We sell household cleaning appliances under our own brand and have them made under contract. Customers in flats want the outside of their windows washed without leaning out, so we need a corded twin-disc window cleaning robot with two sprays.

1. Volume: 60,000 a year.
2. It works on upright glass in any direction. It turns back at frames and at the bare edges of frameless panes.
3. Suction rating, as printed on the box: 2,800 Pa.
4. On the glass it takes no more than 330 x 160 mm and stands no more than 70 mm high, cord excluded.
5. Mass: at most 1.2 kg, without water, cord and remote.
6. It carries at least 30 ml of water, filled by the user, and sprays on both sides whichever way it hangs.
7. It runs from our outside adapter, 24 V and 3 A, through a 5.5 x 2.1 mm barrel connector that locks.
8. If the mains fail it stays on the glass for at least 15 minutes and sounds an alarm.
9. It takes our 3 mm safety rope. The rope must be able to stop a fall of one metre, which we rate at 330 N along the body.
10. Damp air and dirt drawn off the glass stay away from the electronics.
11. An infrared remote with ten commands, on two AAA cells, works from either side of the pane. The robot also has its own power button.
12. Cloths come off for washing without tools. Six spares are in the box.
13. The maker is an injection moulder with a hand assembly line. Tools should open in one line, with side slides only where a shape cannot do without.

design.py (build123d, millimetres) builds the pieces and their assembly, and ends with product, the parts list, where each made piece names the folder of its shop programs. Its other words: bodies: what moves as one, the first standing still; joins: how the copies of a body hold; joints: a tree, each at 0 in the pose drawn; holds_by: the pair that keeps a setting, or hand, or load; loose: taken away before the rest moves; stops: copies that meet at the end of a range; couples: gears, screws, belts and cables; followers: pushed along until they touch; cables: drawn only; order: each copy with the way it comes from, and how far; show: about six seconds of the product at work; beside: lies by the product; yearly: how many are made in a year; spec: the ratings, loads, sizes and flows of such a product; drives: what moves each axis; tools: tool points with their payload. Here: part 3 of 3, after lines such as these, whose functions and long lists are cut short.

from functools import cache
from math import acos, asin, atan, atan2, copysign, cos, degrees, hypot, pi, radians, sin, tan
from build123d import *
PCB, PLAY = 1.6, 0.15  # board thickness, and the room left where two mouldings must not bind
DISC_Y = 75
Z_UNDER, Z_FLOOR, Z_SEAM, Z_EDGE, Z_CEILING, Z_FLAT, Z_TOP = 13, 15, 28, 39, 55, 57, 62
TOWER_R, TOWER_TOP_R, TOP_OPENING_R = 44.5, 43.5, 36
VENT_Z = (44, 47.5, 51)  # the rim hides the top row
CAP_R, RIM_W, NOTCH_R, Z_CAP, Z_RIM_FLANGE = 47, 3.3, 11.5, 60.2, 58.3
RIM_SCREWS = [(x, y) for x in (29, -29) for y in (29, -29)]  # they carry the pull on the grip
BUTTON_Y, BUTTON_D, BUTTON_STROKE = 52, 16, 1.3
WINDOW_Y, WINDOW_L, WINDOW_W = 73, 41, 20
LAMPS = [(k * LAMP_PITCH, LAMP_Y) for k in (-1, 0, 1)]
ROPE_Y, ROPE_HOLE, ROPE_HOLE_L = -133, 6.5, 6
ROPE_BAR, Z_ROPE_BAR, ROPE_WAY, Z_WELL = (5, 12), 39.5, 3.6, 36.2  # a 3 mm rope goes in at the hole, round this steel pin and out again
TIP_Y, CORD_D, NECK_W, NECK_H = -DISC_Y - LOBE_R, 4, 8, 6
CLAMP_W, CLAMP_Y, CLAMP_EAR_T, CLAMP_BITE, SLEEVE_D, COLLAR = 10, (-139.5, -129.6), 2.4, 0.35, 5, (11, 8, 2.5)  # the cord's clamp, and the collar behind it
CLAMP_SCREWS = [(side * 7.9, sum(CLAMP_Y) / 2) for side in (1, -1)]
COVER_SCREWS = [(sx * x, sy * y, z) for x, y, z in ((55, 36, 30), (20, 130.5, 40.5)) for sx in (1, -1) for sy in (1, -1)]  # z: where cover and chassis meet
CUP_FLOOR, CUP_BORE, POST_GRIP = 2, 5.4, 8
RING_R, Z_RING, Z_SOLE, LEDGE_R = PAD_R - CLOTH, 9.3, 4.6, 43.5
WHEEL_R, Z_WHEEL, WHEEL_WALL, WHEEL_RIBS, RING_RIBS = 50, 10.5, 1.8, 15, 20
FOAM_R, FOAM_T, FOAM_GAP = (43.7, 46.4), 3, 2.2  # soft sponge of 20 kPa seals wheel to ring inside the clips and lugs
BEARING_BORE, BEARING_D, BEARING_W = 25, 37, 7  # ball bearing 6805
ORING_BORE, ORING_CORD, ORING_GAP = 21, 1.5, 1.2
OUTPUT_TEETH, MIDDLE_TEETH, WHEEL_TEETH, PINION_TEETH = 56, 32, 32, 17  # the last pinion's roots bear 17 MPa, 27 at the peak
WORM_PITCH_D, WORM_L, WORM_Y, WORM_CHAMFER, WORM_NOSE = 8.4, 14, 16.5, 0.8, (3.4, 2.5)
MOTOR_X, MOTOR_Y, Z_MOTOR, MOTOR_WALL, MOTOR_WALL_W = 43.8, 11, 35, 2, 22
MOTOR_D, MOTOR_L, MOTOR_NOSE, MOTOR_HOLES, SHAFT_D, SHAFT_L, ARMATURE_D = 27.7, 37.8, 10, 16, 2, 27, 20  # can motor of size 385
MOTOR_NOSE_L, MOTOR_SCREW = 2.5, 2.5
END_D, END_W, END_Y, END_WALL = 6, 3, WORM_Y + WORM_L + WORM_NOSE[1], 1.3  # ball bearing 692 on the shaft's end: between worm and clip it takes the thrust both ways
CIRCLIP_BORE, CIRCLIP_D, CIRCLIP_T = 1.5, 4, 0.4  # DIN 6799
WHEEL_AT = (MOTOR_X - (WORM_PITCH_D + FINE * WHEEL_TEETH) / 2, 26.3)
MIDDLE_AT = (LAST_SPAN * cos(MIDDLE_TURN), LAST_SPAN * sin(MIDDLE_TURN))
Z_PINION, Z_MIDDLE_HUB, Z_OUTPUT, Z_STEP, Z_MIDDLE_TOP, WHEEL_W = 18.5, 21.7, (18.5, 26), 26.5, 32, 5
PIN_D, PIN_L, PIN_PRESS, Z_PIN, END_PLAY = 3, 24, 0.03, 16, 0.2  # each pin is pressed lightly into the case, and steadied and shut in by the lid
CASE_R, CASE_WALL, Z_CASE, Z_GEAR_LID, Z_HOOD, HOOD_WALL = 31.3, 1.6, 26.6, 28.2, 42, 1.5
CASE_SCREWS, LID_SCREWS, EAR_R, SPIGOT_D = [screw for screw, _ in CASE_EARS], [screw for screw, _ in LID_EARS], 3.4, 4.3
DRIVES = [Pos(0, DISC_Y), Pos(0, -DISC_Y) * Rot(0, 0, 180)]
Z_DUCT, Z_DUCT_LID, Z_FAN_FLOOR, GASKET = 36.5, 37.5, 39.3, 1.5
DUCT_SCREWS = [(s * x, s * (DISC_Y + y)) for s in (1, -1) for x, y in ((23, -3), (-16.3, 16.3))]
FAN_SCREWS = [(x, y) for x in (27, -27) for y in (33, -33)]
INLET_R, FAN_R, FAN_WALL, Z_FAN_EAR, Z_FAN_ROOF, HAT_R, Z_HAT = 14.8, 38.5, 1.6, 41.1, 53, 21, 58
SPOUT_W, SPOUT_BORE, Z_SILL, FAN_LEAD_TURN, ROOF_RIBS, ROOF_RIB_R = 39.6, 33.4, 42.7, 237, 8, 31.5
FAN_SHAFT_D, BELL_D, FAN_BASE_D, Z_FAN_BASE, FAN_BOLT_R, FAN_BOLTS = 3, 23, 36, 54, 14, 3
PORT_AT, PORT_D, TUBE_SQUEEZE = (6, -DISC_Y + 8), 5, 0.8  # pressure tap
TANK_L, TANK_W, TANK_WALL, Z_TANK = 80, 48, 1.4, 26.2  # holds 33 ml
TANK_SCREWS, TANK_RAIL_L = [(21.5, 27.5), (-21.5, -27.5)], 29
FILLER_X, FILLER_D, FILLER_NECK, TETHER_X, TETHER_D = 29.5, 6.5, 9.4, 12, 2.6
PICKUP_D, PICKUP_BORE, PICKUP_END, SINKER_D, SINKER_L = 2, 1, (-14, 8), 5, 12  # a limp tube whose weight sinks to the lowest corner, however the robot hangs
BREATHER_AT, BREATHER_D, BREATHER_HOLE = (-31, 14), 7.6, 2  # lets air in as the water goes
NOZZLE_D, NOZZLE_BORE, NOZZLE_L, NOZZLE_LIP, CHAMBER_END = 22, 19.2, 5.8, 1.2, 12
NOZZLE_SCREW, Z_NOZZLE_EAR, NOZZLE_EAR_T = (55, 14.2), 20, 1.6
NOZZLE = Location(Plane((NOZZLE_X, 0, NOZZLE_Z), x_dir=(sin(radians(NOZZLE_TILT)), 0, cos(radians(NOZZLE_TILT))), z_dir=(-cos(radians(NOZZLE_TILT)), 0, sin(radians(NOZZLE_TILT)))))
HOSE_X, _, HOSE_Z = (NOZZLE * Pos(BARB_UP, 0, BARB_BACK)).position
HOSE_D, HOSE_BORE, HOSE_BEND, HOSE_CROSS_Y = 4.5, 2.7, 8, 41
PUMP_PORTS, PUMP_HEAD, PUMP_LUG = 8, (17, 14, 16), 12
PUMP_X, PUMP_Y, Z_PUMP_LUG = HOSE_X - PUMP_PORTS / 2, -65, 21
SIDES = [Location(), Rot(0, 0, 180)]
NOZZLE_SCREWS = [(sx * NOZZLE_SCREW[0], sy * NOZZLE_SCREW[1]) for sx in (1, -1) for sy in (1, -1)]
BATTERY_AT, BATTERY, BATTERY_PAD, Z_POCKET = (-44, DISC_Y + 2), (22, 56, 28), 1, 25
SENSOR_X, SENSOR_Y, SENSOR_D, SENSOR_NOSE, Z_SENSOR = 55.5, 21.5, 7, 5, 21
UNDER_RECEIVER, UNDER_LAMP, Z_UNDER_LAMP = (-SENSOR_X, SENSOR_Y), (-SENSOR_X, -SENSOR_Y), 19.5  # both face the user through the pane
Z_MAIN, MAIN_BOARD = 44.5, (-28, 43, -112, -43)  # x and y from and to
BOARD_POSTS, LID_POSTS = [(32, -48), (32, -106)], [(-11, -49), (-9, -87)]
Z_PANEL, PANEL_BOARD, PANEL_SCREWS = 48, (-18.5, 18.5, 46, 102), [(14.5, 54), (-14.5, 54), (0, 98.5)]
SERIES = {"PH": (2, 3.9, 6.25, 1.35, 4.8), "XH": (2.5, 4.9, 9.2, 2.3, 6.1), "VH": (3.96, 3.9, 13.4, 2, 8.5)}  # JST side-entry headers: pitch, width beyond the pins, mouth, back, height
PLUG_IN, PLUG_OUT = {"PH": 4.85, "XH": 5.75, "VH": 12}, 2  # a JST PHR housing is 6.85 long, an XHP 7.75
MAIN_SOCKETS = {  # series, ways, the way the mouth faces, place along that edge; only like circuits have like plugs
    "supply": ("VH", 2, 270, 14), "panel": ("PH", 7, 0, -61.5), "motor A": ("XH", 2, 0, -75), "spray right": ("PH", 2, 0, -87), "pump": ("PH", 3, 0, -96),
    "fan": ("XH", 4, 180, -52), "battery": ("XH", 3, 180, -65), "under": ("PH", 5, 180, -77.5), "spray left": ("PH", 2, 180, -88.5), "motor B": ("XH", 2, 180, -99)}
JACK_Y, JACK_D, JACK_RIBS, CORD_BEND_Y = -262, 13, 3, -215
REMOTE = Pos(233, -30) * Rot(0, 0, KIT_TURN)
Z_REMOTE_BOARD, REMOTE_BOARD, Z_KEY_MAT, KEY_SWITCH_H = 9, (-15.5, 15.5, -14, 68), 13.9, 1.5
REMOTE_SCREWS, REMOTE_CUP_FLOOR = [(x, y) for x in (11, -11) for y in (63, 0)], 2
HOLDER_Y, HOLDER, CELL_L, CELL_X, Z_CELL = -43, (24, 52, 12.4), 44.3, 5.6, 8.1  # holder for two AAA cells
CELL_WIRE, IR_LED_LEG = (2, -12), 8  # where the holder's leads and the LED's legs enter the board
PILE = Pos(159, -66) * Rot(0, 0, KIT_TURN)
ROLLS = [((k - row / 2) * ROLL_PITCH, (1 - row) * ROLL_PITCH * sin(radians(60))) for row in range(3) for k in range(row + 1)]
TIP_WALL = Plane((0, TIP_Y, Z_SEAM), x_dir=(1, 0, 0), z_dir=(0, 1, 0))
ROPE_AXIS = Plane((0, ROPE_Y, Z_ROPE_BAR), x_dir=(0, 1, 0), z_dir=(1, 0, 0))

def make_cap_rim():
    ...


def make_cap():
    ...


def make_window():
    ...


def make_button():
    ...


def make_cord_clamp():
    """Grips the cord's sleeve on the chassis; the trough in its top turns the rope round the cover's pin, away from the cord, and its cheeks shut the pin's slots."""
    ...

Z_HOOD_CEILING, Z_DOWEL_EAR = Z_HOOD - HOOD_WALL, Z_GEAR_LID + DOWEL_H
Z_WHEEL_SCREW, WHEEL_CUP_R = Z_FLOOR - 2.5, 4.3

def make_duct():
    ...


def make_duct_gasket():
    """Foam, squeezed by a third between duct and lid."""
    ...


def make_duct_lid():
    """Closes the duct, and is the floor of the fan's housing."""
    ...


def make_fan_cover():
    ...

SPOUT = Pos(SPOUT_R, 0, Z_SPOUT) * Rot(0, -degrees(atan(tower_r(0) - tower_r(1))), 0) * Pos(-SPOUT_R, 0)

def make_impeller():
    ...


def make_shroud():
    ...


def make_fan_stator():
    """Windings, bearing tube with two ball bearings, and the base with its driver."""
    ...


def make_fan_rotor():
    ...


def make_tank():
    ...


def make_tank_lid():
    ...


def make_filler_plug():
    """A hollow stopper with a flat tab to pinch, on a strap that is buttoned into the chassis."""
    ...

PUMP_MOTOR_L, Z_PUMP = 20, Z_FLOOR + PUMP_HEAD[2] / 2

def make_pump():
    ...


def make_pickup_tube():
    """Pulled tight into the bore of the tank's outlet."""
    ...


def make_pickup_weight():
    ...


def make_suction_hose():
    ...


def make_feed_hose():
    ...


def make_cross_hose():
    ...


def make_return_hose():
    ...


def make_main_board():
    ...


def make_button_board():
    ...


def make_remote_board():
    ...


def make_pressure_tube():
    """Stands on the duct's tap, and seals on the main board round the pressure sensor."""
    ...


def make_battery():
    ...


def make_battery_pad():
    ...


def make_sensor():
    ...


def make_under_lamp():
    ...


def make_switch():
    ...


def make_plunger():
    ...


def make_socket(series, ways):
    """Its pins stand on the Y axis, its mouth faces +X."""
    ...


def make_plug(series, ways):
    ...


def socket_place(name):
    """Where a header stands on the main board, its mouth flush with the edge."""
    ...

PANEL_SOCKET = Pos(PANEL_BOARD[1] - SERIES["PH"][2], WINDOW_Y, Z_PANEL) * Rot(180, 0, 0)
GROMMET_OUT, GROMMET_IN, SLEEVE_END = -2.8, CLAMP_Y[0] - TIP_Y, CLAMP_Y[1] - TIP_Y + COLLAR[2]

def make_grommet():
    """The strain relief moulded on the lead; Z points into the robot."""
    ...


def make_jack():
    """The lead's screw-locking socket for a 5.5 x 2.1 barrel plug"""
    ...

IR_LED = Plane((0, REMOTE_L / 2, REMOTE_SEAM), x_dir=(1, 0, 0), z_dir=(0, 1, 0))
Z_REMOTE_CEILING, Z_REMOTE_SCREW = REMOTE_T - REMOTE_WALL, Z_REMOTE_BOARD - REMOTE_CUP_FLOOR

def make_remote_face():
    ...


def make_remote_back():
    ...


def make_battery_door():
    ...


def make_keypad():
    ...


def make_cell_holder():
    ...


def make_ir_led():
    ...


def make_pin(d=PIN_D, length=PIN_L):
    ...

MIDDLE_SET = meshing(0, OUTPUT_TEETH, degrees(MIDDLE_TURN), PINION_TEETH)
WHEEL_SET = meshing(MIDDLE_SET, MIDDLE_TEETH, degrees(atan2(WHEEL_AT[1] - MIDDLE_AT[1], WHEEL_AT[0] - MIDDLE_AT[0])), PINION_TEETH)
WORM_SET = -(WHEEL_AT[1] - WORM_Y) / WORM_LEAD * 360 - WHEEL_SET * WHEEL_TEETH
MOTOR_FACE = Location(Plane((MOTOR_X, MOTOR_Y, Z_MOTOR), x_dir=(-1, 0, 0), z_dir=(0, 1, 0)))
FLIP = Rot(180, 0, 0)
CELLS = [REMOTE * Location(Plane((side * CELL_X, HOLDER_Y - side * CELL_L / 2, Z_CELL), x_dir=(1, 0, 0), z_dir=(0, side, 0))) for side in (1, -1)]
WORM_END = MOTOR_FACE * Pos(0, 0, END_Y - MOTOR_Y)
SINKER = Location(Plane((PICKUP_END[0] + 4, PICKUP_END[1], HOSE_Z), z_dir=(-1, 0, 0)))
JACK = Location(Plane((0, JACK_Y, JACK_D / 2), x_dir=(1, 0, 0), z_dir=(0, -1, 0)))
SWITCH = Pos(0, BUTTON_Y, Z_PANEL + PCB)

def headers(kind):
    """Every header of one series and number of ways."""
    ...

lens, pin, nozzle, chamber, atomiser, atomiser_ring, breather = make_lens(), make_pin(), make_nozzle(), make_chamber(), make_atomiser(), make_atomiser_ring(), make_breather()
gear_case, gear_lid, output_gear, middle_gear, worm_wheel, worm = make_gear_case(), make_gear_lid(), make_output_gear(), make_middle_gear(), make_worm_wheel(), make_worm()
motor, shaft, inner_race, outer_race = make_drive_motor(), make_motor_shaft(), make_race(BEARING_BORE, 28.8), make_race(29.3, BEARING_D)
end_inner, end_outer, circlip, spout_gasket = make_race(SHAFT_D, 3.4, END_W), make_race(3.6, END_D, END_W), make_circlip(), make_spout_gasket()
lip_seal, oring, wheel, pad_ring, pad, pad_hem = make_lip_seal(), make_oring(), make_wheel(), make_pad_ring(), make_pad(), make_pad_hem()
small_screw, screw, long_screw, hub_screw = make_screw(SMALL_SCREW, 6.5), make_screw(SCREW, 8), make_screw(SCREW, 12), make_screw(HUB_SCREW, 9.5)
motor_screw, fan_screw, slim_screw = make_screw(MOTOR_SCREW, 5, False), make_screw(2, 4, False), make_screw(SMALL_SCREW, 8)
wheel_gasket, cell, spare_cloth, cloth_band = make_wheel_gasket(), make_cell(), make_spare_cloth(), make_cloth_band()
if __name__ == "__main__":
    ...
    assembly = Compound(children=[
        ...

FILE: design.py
        Location(ROPE_AXIS) * Pos(0, 0, -ROPE_BAR[1] / 2) * make_pin(*ROPE_BAR),  # Rope pin-1
        Location() * make_cap_rim(),  # Cap rim-1
        Location() * make_cap(),  # Cap-1
        Pos(0, WINDOW_Y) * make_window(),  # Window-1
        *[Pos(*at) * lens for at in LAMPS],  # Lamp lens
        Pos(0, BUTTON_Y) * make_button(),  # Button-1
        *[Pos(x, y, z - CUP_FLOOR) * FLIP * screw for x, y, z in COVER_SCREWS],  # Cover screw
        *[Pos(*at, Z_RIM_FLANGE) * small_screw for at in RIM_SCREWS],  # Rim screw
        *[drive * gear_case for drive in DRIVES],  # Gear case
        *[drive * gear_lid for drive in DRIVES],  # Gear lid
        *[drive * Pos(*at, Z_GEAR_LID) * screw for drive in DRIVES for at in CASE_SCREWS],  # Drive screw
        *[drive * Pos(*at, Z_PIN) * pin for drive in DRIVES for at in (MIDDLE_AT, WHEEL_AT)],  # Gear pin
        *[drive * output_gear for drive in DRIVES],  # Output gear
        *[drive * Pos(*MIDDLE_AT) * Rot(0, 0, MIDDLE_SET) * middle_gear for drive in DRIVES],  # Middle gear
        *[drive * Pos(*WHEEL_AT) * Rot(0, 0, WHEEL_SET) * worm_wheel for drive in DRIVES],  # Worm wheel
        *[drive * MOTOR_FACE * Pos(0, 0, WORM_Y - MOTOR_Y) * Rot(0, 0, WORM_SET) * worm for drive in DRIVES],  # Worm
        *[drive * MOTOR_FACE * motor for drive in DRIVES],  # Drive motor
        *[drive * MOTOR_FACE * shaft for drive in DRIVES],  # Motor shaft
        *[drive * WORM_END * end_outer for drive in DRIVES],  # Worm bearing outer ring
        *[drive * WORM_END * end_inner for drive in DRIVES],  # Worm bearing inner ring
        *[drive * WORM_END * Pos(0, 0, END_W) * circlip for drive in DRIVES],  # Worm clip
        *[drive * Pos(*at, Z_DOWEL_EAR) * slim_screw for drive in DRIVES for at in LID_SCREWS],  # Gear lid screw
        *[drive * MOTOR_FACE * Pos(side * MOTOR_HOLES / 2, 0, MOTOR_WALL) * motor_screw for drive in DRIVES for side in (1, -1)],  # Motor screw
        *[drive * Pos(0, 0, Z_FLOOR) * outer_race for drive in DRIVES],  # Bearing outer ring
        *[drive * Pos(0, 0, Z_FLOOR) * inner_race for drive in DRIVES],  # Bearing inner ring
        *[drive * Pos(0, 0, Z_CASE) * lip_seal for drive in DRIVES],  # Lip seal
        *[drive * Pos(0, 0, Z_WHEEL + ORING_GAP / 2) * oring for drive in DRIVES],  # Hub O-ring
        *[drive * wheel for drive in DRIVES],  # Wheel
        *[drive * Pos(0, 0, Z_SOLE + FOAM_GAP - FOAM_T) * wheel_gasket for drive in DRIVES],  # Wheel gasket
        *[drive * Pos(0, 0, Z_WHEEL_SCREW) * FLIP * hub_screw for drive in DRIVES],  # Wheel screw
        *[drive * pad_ring for drive in DRIVES],  # Pad ring
        *[drive * pad for drive in DRIVES],  # Pad
        *[drive * pad_hem for drive in DRIVES],  # Pad hem
        Location() * make_duct(),  # Duct-1
        Pos(0, 0, (Z_DUCT + Z_DUCT_LID - GASKET) / 2) * make_duct_gasket(),  # Duct gasket-1
        Location() * make_duct_lid(),  # Duct lid-1
        *[Pos(*at, Z_FAN_FLOOR) * screw for at in DUCT_SCREWS],  # Duct screw
        Location() * make_fan_cover(),  # Fan cover-1
        *[Pos(*at, Z_FAN_EAR) * long_screw for at in FAN_SCREWS],  # Fan cover screw
        *[side * SPOUT * spout_gasket for side in SIDES],  # Spout gasket
        Location() * make_fan_stator(),  # Fan motor stator-1
        Location() * make_fan_rotor(),  # Fan motor rotor-1
        *[Pos(0, 0, Z_HAT) * at * fan_screw for at in PolarLocations(FAN_BOLT_R, FAN_BOLTS)],  # Fan motor screw
        Location() * make_impeller(),  # Impeller-1
        Location() * make_shroud(),  # Impeller shroud-1
        Location() * make_tank(),  # Tank-1
        Location() * make_tank_lid(),  # Tank lid-1
        Pos(*BREATHER_AT, Z_TANK + TANK_WALL) * breather,  # Tank breather-1
        Location() * make_pickup_tube(),  # Pick-up tube-1
        SINKER * make_pickup_weight(),  # Pick-up weight-1
        *[Pos(*at, Z_TANK + TANK_WALL) * small_screw for at in TANK_SCREWS],  # Tank screw
        Pos(FILLER_X, 0) * make_filler_plug(),  # Filler plug-1
        *[side * NOZZLE * nozzle for side in SIDES],  # Nozzle
        *[side * NOZZLE * chamber for side in SIDES],  # Nozzle chamber
        *[side * NOZZLE * atomiser for side in SIDES],  # Atomiser
        *[side * NOZZLE * atomiser_ring for side in SIDES],  # Atomiser seal
        *[Pos(*at, Z_NOZZLE_EAR + NOZZLE_EAR_T) * small_screw for at in NOZZLE_SCREWS],  # Nozzle screw
        Pos(PUMP_X, PUMP_Y) * make_pump(),  # Pump-1
        Pos(PUMP_X + PUMP_LUG, PUMP_Y, Z_PUMP_LUG + PCB) * small_screw,  # Pump screw-1
        Location() * make_suction_hose(),  # Suction hose-1
        Location() * make_feed_hose(),  # Feed hose-1
        Location() * make_cross_hose(),  # Cross hose-1
        Location() * make_return_hose(),  # Return hose-1
        Pos(0, 0, Z_MAIN) * make_main_board(),  # Main board-1
        *[Pos(*at, Z_MAIN + PCB) * small_screw for at in BOARD_POSTS + LID_POSTS],  # Main board screw
        Pos(*PORT_AT) * make_pressure_tube(),  # Pressure tube-1
        Pos(*PORT_AT, Z_DUCT_LID) * FLIP * breather,  # Tap membrane-1
        Pos(0, 0, Z_PANEL) * make_button_board(),  # Button board-1
        *[Pos(*at, Z_PANEL) * FLIP * small_screw for at in PANEL_SCREWS],  # Button board screw
        SWITCH * make_switch(),  # Power switch-1
        SWITCH * make_plunger(),  # Switch plunger-1
        *[at * make_socket("VH", 2) for at in headers(("VH", 2))],  # Header VH2
        *[at * make_socket("XH", 2) for at in headers(("XH", 2))],  # Header XH2
        *[at * make_socket("XH", 3) for at in headers(("XH", 3))],  # Header XH3
        *[at * make_socket("XH", 4) for at in headers(("XH", 4))],  # Header XH4
        *[at * make_socket("PH", 2) for at in headers(("PH", 2))],  # Header PH2
        *[at * make_socket("PH", 3) for at in headers(("PH", 3))],  # Header PH3
        *[at * make_socket("PH", 5) for at in headers(("PH", 5))],  # Header PH5
        *[at * make_socket("PH", 7) for at in headers(("PH", 7))],  # Header PH7
        *[at * make_plug("VH", 2) for at in headers(("VH", 2))],  # Plug VH2
        *[at * make_plug("XH", 2) for at in headers(("XH", 2))],  # Plug XH2
        *[at * make_plug("XH", 3) for at in headers(("XH", 3))],  # Plug XH3
        *[at * make_plug("XH", 4) for at in headers(("XH", 4))],  # Plug XH4
        *[at * make_plug("PH", 2) for at in headers(("PH", 2))],  # Plug PH2
        *[at * make_plug("PH", 3) for at in headers(("PH", 3))],  # Plug PH3
        *[at * make_plug("PH", 5) for at in headers(("PH", 5))],  # Plug PH5
        *[at * make_plug("PH", 7) for at in headers(("PH", 7))],  # Plug PH7
        Pos(*BATTERY_AT, Z_FLOOR) * make_battery_pad(),  # Battery pad-1
        Pos(*BATTERY_AT, Z_FLOOR + BATTERY_PAD) * make_battery(),  # Battery-1
        Pos(*UNDER_LAMP) * make_under_lamp(),  # Under lamp-1
        Pos(*UNDER_RECEIVER) * make_sensor(),  # Under receiver-1
        Location(TIP_WALL) * make_grommet(),  # Cord grommet-1
        Location() * make_cord_clamp(),  # Cord clamp-1
        *[Pos(*at, Z_SEAM + CLAMP_EAR_T) * screw for at in CLAMP_SCREWS],  # Clamp screw
        JACK * make_jack(),  # DC socket-1
        REMOTE * make_remote_back(),  # Remote back-1
        REMOTE * make_remote_face(),  # Remote face-1
        REMOTE * make_keypad(),  # Keypad-1
        REMOTE * Pos(0, 0, Z_REMOTE_BOARD) * make_remote_board(),  # Remote board-1
        REMOTE * Location(IR_LED) * make_ir_led(),  # Infrared LED-1
        *[REMOTE * Pos(*at, Z_REMOTE_SCREW) * FLIP * slim_screw for at in REMOTE_SCREWS],  # Remote screw
        REMOTE * Pos(0, HOLDER_Y) * make_cell_holder(),  # Cell holder-1
        *[at * cell for at in CELLS],  # Cell
        REMOTE * Pos(0, HOLDER_Y) * make_battery_door(),  # Battery door-1
        *[PILE * Pos(*at) * spare_cloth for at in ROLLS],  # Spare cloth
        *[PILE * Pos(*at) * cloth_band for at in ROLLS],  # Cloth band
    ])


# The product
WHITE, BLACK, GREY = "#e4e4ea plastic", "#1c1c1e plastic", "#8f8d90 cloth"
ABOVE, BELOW = [0, 0, 1], [0, 0, -1]
KINDS = {kind: len(headers(kind)) for kind in sorted({socket[:2] for socket in MAIN_SOCKETS.values()})}


def made(name, material, finish, **more):
    return {name: {"folder": name.lower().replace(" ", "_"), "material": material, "finish": finish, **more}}


def bought(names, what, **more):
    return {name: {"bought": what, **more} for name in names.split(", ")}


def copies(name, count, first=1):
    return [f"{name}-{k}" for k in range(first, first + count)]


def put(names, way=None, travel=40, **more):
    step = {"put": [names] if isinstance(names, str) else names, **more}
    return {**step, "from": [round(v, 4) for v in way], "travel": travel} if way else step


def group(name, *steps):
    return {"group": name, "steps": list(steps)}


def named_in(steps):
    return [name for step in steps for name in (named_in(step["steps"]) if "group" in step else step["put"]) if name[0] != "@"]


def spot(place, *point):
    return (place * Pos(*point)).position


def heading(place, *way):
    return spot(place, *way) - place.position


def socket_copy(piece, name):
    kind = MAIN_SOCKETS[name][:2]
    return f"{piece} {kind[0]}{kind[1]}-{[other for other in MAIN_SOCKETS if MAIN_SOCKETS[other][:2] == kind].index(name) + 1}"


def drive_steps(k):
    axis = heading(DRIVES[k - 1], 0, 1, 0)
    return [
        group(f"motor {k}", put([f"Drive motor-{k}", f"Motor shaft-{k}"]), put(f"Worm-{k}", axis, 25), put([f"Worm bearing outer ring-{k}", f"Worm bearing inner ring-{k}"], axis, 10),
              put(f"Worm clip-{k}", heading(DRIVES[k - 1], 1, 0, 0), 6)),
        group(f"drive {k}", put(f"Gear case-{k}"), put([f"Bearing outer ring-{k}", f"Bearing inner ring-{k}"], BELOW, 12), put(copies("Gear pin", 2, 2 * k - 1), ABOVE, 15),
              put(f"@motor {k}", ABOVE, 25), put(copies("Motor screw", 2, 2 * k - 1), axis, 35), put(f"Output gear-{k}", ABOVE, 30), put(f"Middle gear-{k}", ABOVE, 25),
              put(f"Worm wheel-{k}", ABOVE, 20), put(f"Gear lid-{k}", ABOVE, 25), put(copies("Gear lid screw", 2, 2 * k - 1), ABOVE, 25)),  # the gears are greased before the lid goes on
        put(f"@drive {k}", ABOVE)]

def nozzle_steps(k):
    back = heading(SIDES[k - 1] * NOZZLE, 0, 0, 1)
    return [group(f"nozzle {k}", put(f"Nozzle-{k}"), put([f"Atomiser seal-{k}", f"Atomiser-{k}"], back, 12), put(f"Nozzle chamber-{k}", back, 12)),
            put(f"@nozzle {k}", ABOVE, 45), put(copies("Nozzle screw", 2, 2 * k - 1), ABOVE, 30)]


def disc_steps(k):
    # Pad and hem are sewn first and then stretched over the ring; here they meet on it
    return [group(f"wheel {k}", put(f"Wheel-{k}"), put(f"Hub O-ring-{k}", ABOVE, 10), put(f"Wheel gasket-{k}", BELOW, 8)), put(f"@wheel {k}", BELOW, 20), put(f"Wheel screw-{k}", BELOW, 22),
            group(f"mop {k}", put(f"Pad ring-{k}"), put(f"Pad-{k}", BELOW, 12), put(f"Pad hem-{k}", ABOVE, 8)), put(f"@mop {k}", BELOW, 15)]


ROBOT_ORDER = [
    put("Chassis-1"), *nozzle_steps(1), *nozzle_steps(2), put(["Under receiver-1", "Under lamp-1"], ABOVE),
    group("tank", put("Tank-1"), put("Pick-up tube-1", in_place="threaded"), put("Pick-up weight-1", [-1, 0, 0], 6), put("Tank lid-1", ABOVE, 8), put("Tank breather-1", ABOVE, 5)),
    put("@tank", ABOVE), put(copies("Tank screw", 2), ABOVE, 30),
    put("Pump-1", ABOVE), put("Pump screw-1", ABOVE, 30), put(["Suction hose-1", "Feed hose-1", "Cross hose-1", "Return hose-1"], in_place="threaded"),  # bent by hand and pushed on their nipples
    *drive_steps(1), *drive_steps(2),
    group("duct", put("Duct-1"), put(copies("Lip seal", 2), BELOW, 8)), put("@duct", ABOVE, 30), put(copies("Drive screw", 8), ABOVE, 30), put("Duct gasket-1", ABOVE, 20),
    group("duct lid", put("Duct lid-1"), put("Tap membrane-1", BELOW, 5)), put("@duct lid", ABOVE, 20), put(copies("Duct screw", 4), ABOVE, 20),
    group("impeller", put("Impeller-1"), put("Impeller shroud-1", BELOW, 8)),
    group("fan", put("Fan cover-1"), put(["Fan motor stator-1", "Fan motor rotor-1"], BELOW, 25), put(copies("Fan motor screw", 3), ABOVE, 10), put("@impeller", BELOW, 15)),
    put("@fan", ABOVE, 20), put(copies("Fan cover screw", 4), ABOVE, 30), put("Spout gasket-1", [1, 0, 0], 8), put("Spout gasket-2", [-1, 0, 0], 8), put("Pressure tube-1", ABOVE, 22),  # the fan's cover stands on a bead of sealant
    group("main board", put("Main board-1"), put([socket_copy("Header", name) for name in MAIN_SOCKETS], ABOVE, 8)), put("@main board", ABOVE, 20), put(copies("Main board screw", 4), ABOVE, 22),
    put("Battery pad-1", ABOVE, 50), put("Battery-1", ABOVE, 50), put("Cord grommet-1", ABOVE, 20), put("DC socket-1", ABOVE, 20),  # both come moulded on one lead
    put("Cord clamp-1", ABOVE, 20), put(copies("Clamp screw", 2), ABOVE, 25),
    *[put(socket_copy("Plug", name), heading(Rot(0, 0, facing), 1, 0, 0), PLUG_IN[series] + 0.2) for name, (series, _, facing, _) in MAIN_SOCKETS.items()],
    group("button board", put("Button board-1"), put(["Power switch-1", "Switch plunger-1"], ABOVE, 8), put("Header PH7-2", BELOW, 8), put("Plug PH7-2", [1, 0, 0], 10)),  # the ribbon's other plug goes in just before the cover closes
    group("cover", put("Cover-1"), put("Rope pin-1", BELOW, 15), put(["Window-1", "Button-1", *copies("Lamp lens", 3)], BELOW, 35), put("@button board", BELOW, 35), put(copies("Button board screw", 3), BELOW, 30),
          put("Cap rim-1", ABOVE, 10), put(copies("Rim screw", 4), ABOVE, 15), put("Cap-1", ABOVE, 12)),
    put("@cover", ABOVE), put(copies("Cover screw", 8), BELOW, 40), put("Filler plug-1", BELOW, 20), *disc_steps(1), *disc_steps(2)]
KIT_ORDER = [
    group("remote board", put("Remote board-1"), put("Infrared LED-1", BELOW, 8)),
    group("remote", put("Remote face-1"), put(["Keypad-1", "Cell holder-1"], BELOW, 15), put("@remote board", BELOW, 15), put("Remote back-1", BELOW, 12),
          put(copies("Remote screw", 4), BELOW, 18), put(copies("Cell", 2), BELOW, 18), put("Battery door-1", BELOW, 12)),
    put("@remote", ABOVE, 20), *[put([f"Spare cloth-{k + 1}", f"Cloth band-{k + 1}"], ABOVE, 50) for k in range(len(ROLLS))]]

# Disc B stands on the glass; the body swings about it and carries disc A. In walking the discs take turns to stand
DISC = ("Output gear", "Bearing inner ring", "Hub O-ring", "Wheel", "Wheel gasket", "Wheel screw", "Pad ring", "Pad", "Pad hem")
MOVING = {"disc B": [f"{name}-2" for name in DISC], "disc A": [f"{name}-1" for name in DISC], "fan": ["Fan motor rotor-1", "Impeller-1", "Impeller shroud-1"], "button": ["Button-1"], "switch": ["Switch plunger-1"]}
GEARING, COUPLES = [], []
for k, (side, drive) in enumerate(zip("AB", DRIVES), 1):
    MOVING |= {f"middle gear {side}": [f"Middle gear-{k}"], f"worm wheel {side}": [f"Worm wheel-{k}"], f"rotor {side}": [f"{name}-{k}" for name in ("Motor shaft", "Worm", "Worm bearing inner ring", "Worm clip")]}
    GEARING += [{"name": f"{name} {side}", "type": "hinge", "on": "body", "moves": f"{name} {side}", "at": spot(drive, *at), "axis": heading(drive, *axis)} for name, at, axis in (
        ("middle gear", (*MIDDLE_AT, Z_STEP), ABOVE), ("worm wheel", (*WHEEL_AT, Z_MOTOR), ABOVE), ("rotor", (MOTOR_X, MOTOR_Y, Z_MOTOR), (0, 1, 0)))]
    COUPLES += [{"follows": f"middle gear {side}", "drive": f"disc {side}", "ratio": -OUTPUT_TEETH / PINION_TEETH, "between": [f"Middle gear-{k}", f"Output gear-{k}"]},
                {"follows": f"worm wheel {side}", "drive": f"middle gear {side}", "ratio": -MIDDLE_TEETH / PINION_TEETH, "between": [f"Worm wheel-{k}", f"Middle gear-{k}"]},
                {"follows": f"rotor {side}", "drive": f"worm wheel {side}", "ratio": -WHEEL_TEETH, "between": [f"Worm-{k}", f"Worm wheel-{k}"]}]
BODY = [name for name in named_in(ROBOT_ORDER) if not any(name in names for names in MOVING.values())]


def cable(d, colour, *corners, body="body"):
    """A cable along straight runs, with bends of a little over three diameters."""
    points = [Vector(corner) for corner in corners]
    ways = [(b - a).normalized() for a, b in zip(points, points[1:])]
    through = [(points[0], ways[0])]
    for corner, into, onward in zip(points[1:], ways, ways[1:]):
        reach = max(3.3 * d * tan(radians(into.get_angle(onward)) / 2), d)
        through += [(corner - into * reach, into), (corner + onward * reach, onward)]
    return {"d": d, "finish": f"{colour} plastic", "through": [[body, *([round(v, 2) for v in vector] for vector in pair)] for pair in (*through, (points[-1], ways[-1]))]}


def lead(name, d, colour, out, *corners, pin=0):
    """A cable that leaves its plug on the main board straight, for the length out."""
    pitch, _, mouth, _, height = SERIES[MAIN_SOCKETS[name][0]]
    start, turn = (spot(socket_place(name), mouth + PLUG_OUT + x, pin * pitch / 2, height / 2) for x in (0, out))
    return cable(d, colour, start, turn, *[[at if v is None else v for v, at in zip(corner, turn)] for corner in corners])


def over_motor(name, d, colour, out, *corners, pin=0, lift=0):
    """A lead of the board's left edge: it rises onto motor B, out from its plug, and runs along to the motor's end."""
    x, z = MAIN_BOARD[0] - PLUG_OUT - out, Z_MOTOR + MOTOR_D / 2 + 1.3 + lift
    return lead(name, d, colour, 2, (x, SAME, z), (x, -TAG_Y - 1.5, z), *corners, pin=pin)


TAG_Y, SAME = DISC_Y + MOTOR_Y - MOTOR_L - 3, None
MESH_EDGE, MESH_OUT = ([spot(side * NOZZLE, r, 0, NOZZLE_LIP + 1.3) for side in SIDES] for r in (NOZZLE_BORE / 2 - 0.3, 12))
FAN_LEAD = Pos(0, 0, Z_FAN_BASE + 0.3) * Rot(0, 0, FAN_LEAD_TURN)
PANEL_PLUG = spot(PANEL_SOCKET, SERIES["PH"][2] + PLUG_OUT, 0, SERIES["PH"][4] / 2)
POLES = ((1, "red"), (-1, "black"))

# Rails: 24 V, 3 A from the outside adapter by cord and supply lead (5 A), a 10 A plug and a 4 A fuse. It alone feeds disc motors and charger, so walking stops if the mains fail.
#   Fan 1.36 A, discs 2 x 0.37 A, 5 V rail 0.25 A and charger 0.24 A make 2.59 A; with both discs at their limit, while the charger pauses, 2.71 A.
#   Fan rail: 24 V, or 12.5 to 16.8 V from the battery (battery lead with thermistor, 3 A plug) through a holding switch and diodes. 5 V, 1.1 A and 3.3 V, 0.1 A come from it.
#   The fan's driver holds 23000 rpm, and so the full suction, down to 12 V, where it takes 2.7 A; the pack's 10.4 Wh last 19 minutes. The charger gives it 0.29 A up to 16.8 V.
# Disc motors, 0.37 A, held to 0.55 A: one DRV8870 each, by the motor leads. Fan motor: its own driver, by the fan lead (supply, ground, speed, tacho; 3 A plug).
# Pump, 5 V 0.2 A: a transistor, by the pump lead. Atomisers, 80 V peak to peak: a transistor and a tapped coil each, by the spray leads.
# Buzzer, 5 V 0.15 A: a transistor beside it on the main board. It sounds with walking and sprays stopped, so it adds nothing to the worst load.
# Under receiver and under lamp: 3.3 V, an input and two outputs, by the under lead. Lamps, top receiver and power button: by the panel ribbon.
# A frame shows in the disc motors' current. A bare edge shows at the pressure sensor as the overhang narrows a cloth's 26 mm sealing band, before its chamber opens.
# The button stops both drivers, and held down, the fan. No cable crosses a joint.
CABLES = [
    cable(CORD_D, "black", (0, TIP_Y + GROMMET_OUT, Z_SEAM), (0, CORD_BEND_Y, Z_SEAM), (0, JACK_Y + 10, JACK_D / 2), JACK.position),
    *[lead("supply", 1.6, colour, 7 - side, (SAME, SAME, 37), (9.5 + 1.5 * side, -117.7 - 0.8 * side, Z_SEAM), (side, -123.6 - side / 5, Z_SEAM), (side, TIP_Y + SLEEVE_END, Z_SEAM), pin=side) for side, colour in POLES],
    *[lead("panel", 1, colour, 4.5 - side / 2, (SAME, SAME, 36.2), (43.4 - side / 2, -40, 36.2), (43.4 - side / 2, 36, 36.2), (26 - side / 2, 52, PANEL_PLUG.Z), (26 - side / 2, WINDOW_Y - side, PANEL_PLUG.Z),
           PANEL_PLUG - (0, side, 0), pin=side) for side, colour in ((1, "grey"), (-1, "black"))],  # seven cores in two strands
    *[lead("motor A", 1.1, colour, 4.5, (SAME, SAME, 34.2 + 0.6 * side), (46 + side, -40, 34.6), (46 + side, 31, 34.6), (MOTOR_X + side * MOTOR_HOLES / 2, TAG_Y - 3, Z_MOTOR),
           (MOTOR_X + side * MOTOR_HOLES / 2, TAG_Y, Z_MOTOR), pin=side) for side, colour in POLES],
    *[lead("spray right", 0.8, colour, 8 + side / 2, (SAME, SAME, 32), (SAME, -52, 32), (49 + side / 2, -44, 30), (49 + side / 2, -28, 30), (MESH_OUT[0].X, -12, 29 + side / 2),
           (MESH_OUT[0].X, side / 2, 29 + side / 2), MESH_OUT[0] + (0, side / 2, 0), MESH_EDGE[0] + (0, side / 2, 0), pin=side) for side, colour in POLES],
    *[lead("pump", 0.8, colour, 4, (SAME, SAME, 34), (PUMP_X + 3 * side, -101, 30), (PUMP_X + 3 * side, -101, Z_PUMP), (PUMP_X + 3 * side, PUMP_Y - PUMP_HEAD[1] / 2 - PUMP_MOTOR_L, Z_PUMP), pin=2 * side) for side, colour in POLES],
    *[lead("fan", 1.3, colour, 6.4 + 0.7 * pin, (SAME, -41, 52), *[spot(FAN_LEAD, r, -0.7 * pin, 0) for r in (44, FAN_BASE_D / 2)], pin=pin)
      for pin, colour in ((-3, "black"), (-1, "red"), (1, "blue"), (3, "yellow"))],
    *[over_motor("battery", 1.3, colour, 11 + 1.3 * side, (-45 - 1.3 * side, -32, 35), (-45 - 1.3 * side, BATTERY_AT[1] - BATTERY[1] / 2, 35), pin=2 * side) for side, colour in POLES],
    over_motor("battery", 0.8, "white", 11, (-45, -32, 35), (-45, BATTERY_AT[1] - BATTERY[1] / 2, 35)),
    over_motor("under", 1.1, "grey", 13.4, (-47.5, -32, 33), (-47.5, 8, 33), (*UNDER_RECEIVER, 33), (*UNDER_RECEIVER, Z_SENSOR), pin=-2),  # three cores in one strand
    *[over_motor("under", 0.8, colour, 15.3 + 0.9 * k, (-49.3 - k, -32, 31), (UNDER_LAMP[0] - 1.3 * k, UNDER_LAMP[1], 29), (UNDER_LAMP[0] - 1.3 * k, UNDER_LAMP[1], Z_UNDER_LAMP + 1), pin=pin)
      for k, pin, colour in ((-1, -4, "black"), (0, 2, "blue"), (1, 4, "red"))],  # the lamp's cathode shares the ground contact with the receiver
    *[over_motor("spray left", 0.8, colour, 17.6 + side / 2, (-49.5 - side / 2, -31, 35.5), (MESH_OUT[1].X, -12, 31 + side / 2), (MESH_OUT[1].X, side / 2, 31 + side / 2),
           MESH_OUT[1] + (0, side / 2, 0), MESH_EDGE[1] + (0, side / 2, 0), pin=side) for side, colour in POLES],
    *[over_motor("motor B", 1.1, colour, 12.5 + 1.5 * side, (-MOTOR_X - side * 4, 5 - TAG_Y, 45), (-MOTOR_X - side * MOTOR_HOLES / 2, 5 - TAG_Y, Z_MOTOR),
                 (-MOTOR_X - side * MOTOR_HOLES / 2, -TAG_Y, Z_MOTOR), pin=side, lift=1.8) for side, colour in POLES],
    *[cable(0.9, colour, *[spot(REMOTE, side * CELL_WIRE[0], y, z) for y, z in ((HOLDER_Y + HOLDER[1] / 2, 5), (CELL_WIRE[1], 5), (CELL_WIRE[1], Z_REMOTE_BOARD))], body="kit") for side, colour in POLES]]

DRIVE_MOTOR = "DC motor 385 with long grooved 2 mm shaft, 24 V 0.37 A, 11 mN m at 4800 rpm, 6400 rpm idle"
FAN_MOTOR = "brushless motor 1806 with speed-holding driver, two ball bearings and knurled stainless shaft, 12-25 V 33 W, 11 mN m at 23000 rpm"
ATOMISER = "ultrasonic stainless mesh atomiser 16 mm with silicone ring, 110 kHz 1.5 W"
DC_LEAD = "DC lead 24 V 5 A with strain relief and screw-locking socket 5.5 x 2.1"
SWITCH_UNIT = "long-travel tactile switch 6 x 6 x 5, travel 1.3 mm, 12 V 50 mA, 1.6 N"
SPARE = "spare microfibre cloth, rolled in a paper band"

product = {
    "name": "Twin-disc window cleaning robot",
    "yearly": 60000,
    "pieces": {
        **made("Chassis", "PC-ABS V0", BLACK), **made("Cover", "ABS", WHITE), **made("Cap rim", "ABS", WHITE), **made("Cap", "ABS", WHITE),
        **made("Window", "PC", "#0c0c0e plastic"), **made("Lamp lens", "PC", "#a9a9b2 plastic"), **made("Button", "ABS", BLACK),
        **made("Gear case", "PA6-GF30", "#3a3a3c plastic"), **made("Gear lid", "PA6-GF30", "#3a3a3c plastic"), **made("Output gear", "acetal (POM)", "#f4f1e6 plastic"),
        **made("Middle gear", "PA6", "#e3d9b8 plastic"), **made("Worm wheel", "acetal (POM)", "#f4f1e6 plastic"), **made("Worm", "brass C360", "brass"),
        **made("Cord clamp", "ABS", BLACK), **made("Wheel", "ABS", BLACK), **made("Pad ring", "ABS", BLACK),
        **made("Wheel gasket", "foam", "black foam"), **made("Pad", "fabric", GREY), **made("Pad hem", "fabric", GREY),
        **made("Duct", "ABS", "#55575c plastic"), **made("Duct gasket", "foam", "black foam"), **made("Duct lid", "ABS", "#55575c plastic"), **made("Fan cover", "PA6-GF30", "#3a3a3c plastic"),
        **made("Impeller", "PA6-GF30", "#d8d2c0 plastic"), **made("Impeller shroud", "PA6-GF30", "#d8d2c0 plastic"), **made("Spout gasket", "foam", "black foam"),
        **made("Tank", "PP", "#dfe8ee plastic"), **made("Tank lid", "PP", "#dfe8ee plastic"), **made("Filler plug", "silicone", "grey rubber"),
        **made("Nozzle", "ABS", BLACK), **made("Nozzle chamber", "ABS", BLACK), **made("Pressure tube", "silicone", "white rubber"),
        **made("Main board", "FR4", "green plastic"), **made("Button board", "FR4", "green plastic"), **made("Battery pad", "foam", "black foam"),
        **made("Remote face", "ABS", "#f0f0f0 plastic"), **made("Remote back", "ABS", "#f0f0f0 plastic"), **made("Battery door", "ABS", "#f0f0f0 plastic"),
        **made("Keypad", "silicone", "black rubber"), **made("Remote board", "FR4", "green plastic"),
        **bought("Cover screw, Drive screw, Duct screw, Clamp screw", "TAPPING 2.6x8"), **bought("Fan cover screw", "TAPPING 2.6x12"), **bought("Wheel screw", "TAPPING 2.9x9.5"),
        **bought("Rim screw, Tank screw, Nozzle screw, Pump screw, Main board screw, Button board screw", "TAPPING 2.2x6.5"), **bought("Remote screw, Gear lid screw", "TAPPING 2.2x8"),
        **bought("Motor screw", f"ISO7045 M{MOTOR_SCREW}x5"), **bought("Fan motor screw", "ISO7045 M2x4"), **bought("Gear pin", f"ISO2338 {PIN_D}x{PIN_L}"),  # the machine screws are set with thread locker
        **bought("Rope pin", f"stainless parallel pin {ROPE_BAR[0]} x {ROPE_BAR[1]}", finish="stainless steel", material="stainless steel 304", grams=1.9),
        **bought("Bearing outer ring, Bearing inner ring", "BEARING 6805"), **bought("Hub O-ring", f"ORING {ORING_BORE}x{ORING_CORD}"), **bought("Cell", "CELL AAA"),
        **bought("Worm bearing outer ring, Worm bearing inner ring", f"shielded ball bearing 692, {SHAFT_D} x {END_D} x {END_W}", finish="steel", grams=0.15), **bought("Worm clip", f"DIN6799 {CIRCLIP_BORE}"),
        **bought("Lip seal", "greased lip seal 25 x 32 x 4, NBR", finish="black rubber", material="rubber NBR", grams=2),
        **bought("Drive motor", DRIVE_MOTOR, finish="zinc steel", grams=45,
                 threads=[{"male": False, "d": MOTOR_SCREW, "pitch": 0.45, "from": [x, 0, 0], "to": [x, 0, -3.5]} for x in (MOTOR_HOLES / 2, -MOTOR_HOLES / 2)]),
        **bought("Motor shaft", DRIVE_MOTOR, finish="steel", grams=25),
        **bought("Fan motor stator", FAN_MOTOR, finish="aluminium", grams=20,
                 threads=[{"male": False, "d": 2, "pitch": 0.4, "from": spot(at, 0, 0, Z_HAT - FAN_WALL), "to": spot(at, 0, 0, Z_FAN_BASE)} for at in PolarLocations(FAN_BOLT_R, FAN_BOLTS)]),
        **bought("Fan motor rotor", FAN_MOTOR, finish="steel", grams=11),
        **bought("Atomiser", ATOMISER, finish="stainless steel", grams=0.6), **bought("Atomiser seal", ATOMISER, finish="white rubber", material="silicone", grams=0.5),
        **bought("Tank breather", "weld-on membrane on a PP backing, 7.6 across, open to air and shut to water", finish="white plastic", material="PP", grams=0.02),
        **bought("Tap membrane", "self-adhesive vent membrane on a nylon backing, 7.6 across, open to air and shut to water", finish="white plastic", material="PA6", grams=0.02),
        **bought("Pick-up tube", f"soft silicone hose {PICKUP_BORE} x {PICKUP_D}", finish="#cfe3f0 rubber", material="silicone", flexible=True, tube=PICKUP_D),
        **bought("Pick-up weight", f"stainless suction weight for {PICKUP_D} mm hose", finish="stainless steel", material="stainless steel 304", grams=1.5),
        **bought("Pump", "micro diaphragm water pump 5 V 1 W", finish="white plastic", grams=14),
        **bought("Suction hose, Feed hose, Cross hose, Return hose", "silicone hose 2.7 x 4.5", finish="#cfe3f0 rubber", material="silicone", flexible=True, tube=HOSE_D),
        **bought("Battery", "lithium battery pack 4S 14.8 V 700 mAh with balancing protection board and thermistor", finish="#2f62b5 plastic", grams=70),
        **bought("Under lamp", "two-colour LED 5 mm, blue and red, 20 mA", finish="clear", grams=0.3), **bought("Under receiver", "infrared receiver module 38 kHz 3.3 V", finish=BLACK, grams=0.6),
        **bought("Power switch", SWITCH_UNIT, finish="steel", grams=0.2), **bought("Switch plunger", SWITCH_UNIT, finish=BLACK, grams=0.05),
        **{f"{piece} {series}{ways}": {"bought": f"JST {series} {what}, {ways} ways", "finish": "#f2eedd plastic", "grams": 0.1 * ways}
           for series, ways in KINDS for piece, what in (("Header", "side-entry header"), ("Plug", "plug with crimped contacts"))},
        **bought("Cord grommet", "cord grommet, moulded on the lead", finish="black rubber", material="TPE", grams=1), **bought("DC socket", DC_LEAD, finish=BLACK, grams=14),
        **bought("Infrared LED", "infrared LED 3 mm, 940 nm 50 mA", finish="clear", grams=0.1), **bought("Cell holder", "battery holder for 2 AAA cells, with spring contacts and leads", finish=BLACK, grams=5),
        **bought("Spare cloth", SPARE, finish=GREY, material="fabric", grams=12), **bought("Cloth band", SPARE, finish="white paint", material="card", grams=0.5)},
    "bodies": {"disc B": MOVING["disc B"], "body": BODY, **MOVING, "kit": named_in(KIT_ORDER)},
    "joins": [
        *[[f"{a}-{k}", f"{b}-{k}", how] for k in (1, 2) for a, b, how in (
            ("Worm", "Motor shaft", "press"), ("Bearing outer ring", "Gear case", "press"), ("Bearing inner ring", "Output gear", "press"), ("Pad ring", "Wheel", "snap"),
            ("Wheel gasket", "Wheel", "glue"), ("Pad", "Pad hem", "sew"), ("Nozzle chamber", "Nozzle", "weld"))],
        *[[pin, f"Gear case-{k}", "press"] for k in (1, 2) for pin in copies("Gear pin", 2, 2 * k - 1)], *[[gasket, "Fan cover-1", "glue"] for gasket in copies("Spout gasket", 2)],
        ["Pick-up tube-1", "Tank-1", "press"], ["Pick-up weight-1", "Pick-up tube-1", "press"], ["Tap membrane-1", "Duct lid-1", "glue"],
        *[[seal, "Duct-1", "press"] for seal in copies("Lip seal", 2)],
        ["Rope pin-1", "Cover-1", "press"], ["Cap-1", "Cap rim-1", "snap"], ["Window-1", "Cover-1", "glue"], ["Impeller-1", "Fan motor rotor-1", "press"], ["Impeller shroud-1", "Impeller-1", "weld"],
        ["Tank lid-1", "Tank-1", "weld"], ["Tank breather-1", "Tank lid-1", "weld"], ["Pressure tube-1", "Duct lid-1", "press"], ["Filler plug-1", "Tank-1", "press"], ["Battery pad-1", "Chassis-1", "glue"], ["Battery-1", "Battery pad-1", "glue"],
        *[[name, "Chassis-1", "glue"] for name in ("Under receiver-1", "Under lamp-1")],
        *[[f"{hose_name} hose-1", end, "press"] for hose_name, *ends in (("Suction", "Tank-1", "Pump-1"), ("Feed", "Pump-1", "Nozzle chamber-1"),
                                                                         ("Cross", "Nozzle chamber-1", "Nozzle chamber-2"), ("Return", "Nozzle chamber-2", "Tank-1")) for end in ends],
        *[[socket_copy("Header", name), "Main board-1", "solder"] for name in MAIN_SOCKETS], ["Header PH7-2", "Button board-1", "solder"], ["Power switch-1", "Button board-1", "solder"],
        *[[f"Plug {series}{ways}-{k + 1}", f"Header {series}{ways}-{k + 1}", "press"] for (series, ways), count in KINDS.items() for k in range(count)],
        ["Infrared LED-1", "Remote board-1", "solder"], ["Cell holder-1", "Remote face-1", "glue"], ["Battery door-1", "Remote back-1", "snap"]],
    "joints": [
        {"name": "disc B", "type": "hinge", "on": "disc B", "moves": "body", "at": [0, -DISC_Y, Z_FLOOR + BEARING_W / 2], "axis": BELOW},
        {"name": "disc A", "type": "hinge", "on": "body", "moves": "disc A", "at": [0, DISC_Y, Z_FLOOR + BEARING_W / 2], "axis": ABOVE},
        {"name": "fan", "type": "hinge", "on": "body", "moves": "fan", "at": [0, 0, Z_FAN_BASE], "axis": ABOVE},
        {"name": "button", "type": "slide", "on": "body", "moves": "button", "at": [0, BUTTON_Y, Z_FLAT], "axis": BELOW, "range": [0, BUTTON_STROKE]},
        {"name": "switch", "type": "slide", "on": "body", "moves": "switch", "at": SWITCH.position, "axis": BELOW, "range": [0, BUTTON_STROKE], "holds_by": ["Power switch-1", "Switch plunger-1"]},
        *GEARING,
        {"name": "kit", "type": "slide", "on": "disc B", "moves": "kit", "at": REMOTE.position, "axis": ABOVE, "range": [0, 2 * Z_TOP], "loose": True}],
    "stops": [{"joint": "button", "at": 0, "between": ["Button-1", "Cover-1"]}, {"joint": "switch", "at": BUTTON_STROKE, "between": ["Switch plunger-1", "Power switch-1"]}],
    "followers": [{"joint": "button", "between": ["Button-1", "Switch plunger-1"], "toward": 1}],  # a finger presses the button on the plunger, whose spring returns both
    "couples": COUPLES,
    "drives": [  # 11 mN m through 198:1, of which the greased worm passes 55% and the spur stages 90%; the drivers limit the peak. A disc turns at 30 rpm under a light load, at 24 under the rated one
        *[{"joint": f"disc {side}", "by": [f"Drive motor-{k}", f"Motor shaft-{k}"], "rated": 1.08, "peak": 1.7, "speed": 181} for k, side in enumerate("AB", 1)],
        {"joint": "fan", "by": ["Fan motor stator-1", "Fan motor rotor-1"], "rated": 0.011, "peak": 0.015, "speed": 138000}],
    "tools": [{"on": "Pad-1", "at": [0, DISC_Y, 0], "payload_kg": 0.033}],
    "cables": CABLES,
    "order": ROBOT_ORDER + KIT_ORDER,
    "beside": ["Remote back-1", *copies("Spare cloth", len(ROLLS)), *copies("Cloth band", len(ROLLS))],
    "show": [
        {"move": {"switch": BUTTON_STROKE}, "seconds": 0.3}, {"move": {"switch": 0}, "light": True, "seconds": 0.3}, {"move": {"fan": 1080}, "seconds": 0.6, "steady": True},
        {"move": {"disc B": 30, "disc A": -200, "fan": 3240}, "seconds": 1.5}, {"move": {"disc B": -30, "disc A": 200, "fan": 7200}, "seconds": 2.8},
        {"move": {"disc B": 0, "disc A": 0, "fan": 9360}, "seconds": 1.5}],
    "spec": {
        "grams": 1010 + 135,
        "size": [None, None, Z_TOP], "volts": 24, "watts": 72,
        "loads": [{"on": "Rope pin-1", "newtons": 330, "way": [0, -1, 0], "at": [0, ROPE_Y, Z_ROPE_BAR]}],  # the rope stops a fall of one metre; the robot then hangs free, and the discs carry nothing
        "flows": [*[{"of": "air", "bar": 0.028, "in": [7, side * DISC_Y + 9, Z_SOLE], "out": [side * (TOWER_R - 1.2), 0, VENT_Z[0]], "bore": 1.5} for side in (1, -1)],
                  {"of": "water", "bar": 0.2, "in": [0, 0, HOSE_Z], "out": spot(NOZZLE, 0, 0, NOZZLE_L), "bore": 0.8}]},
}
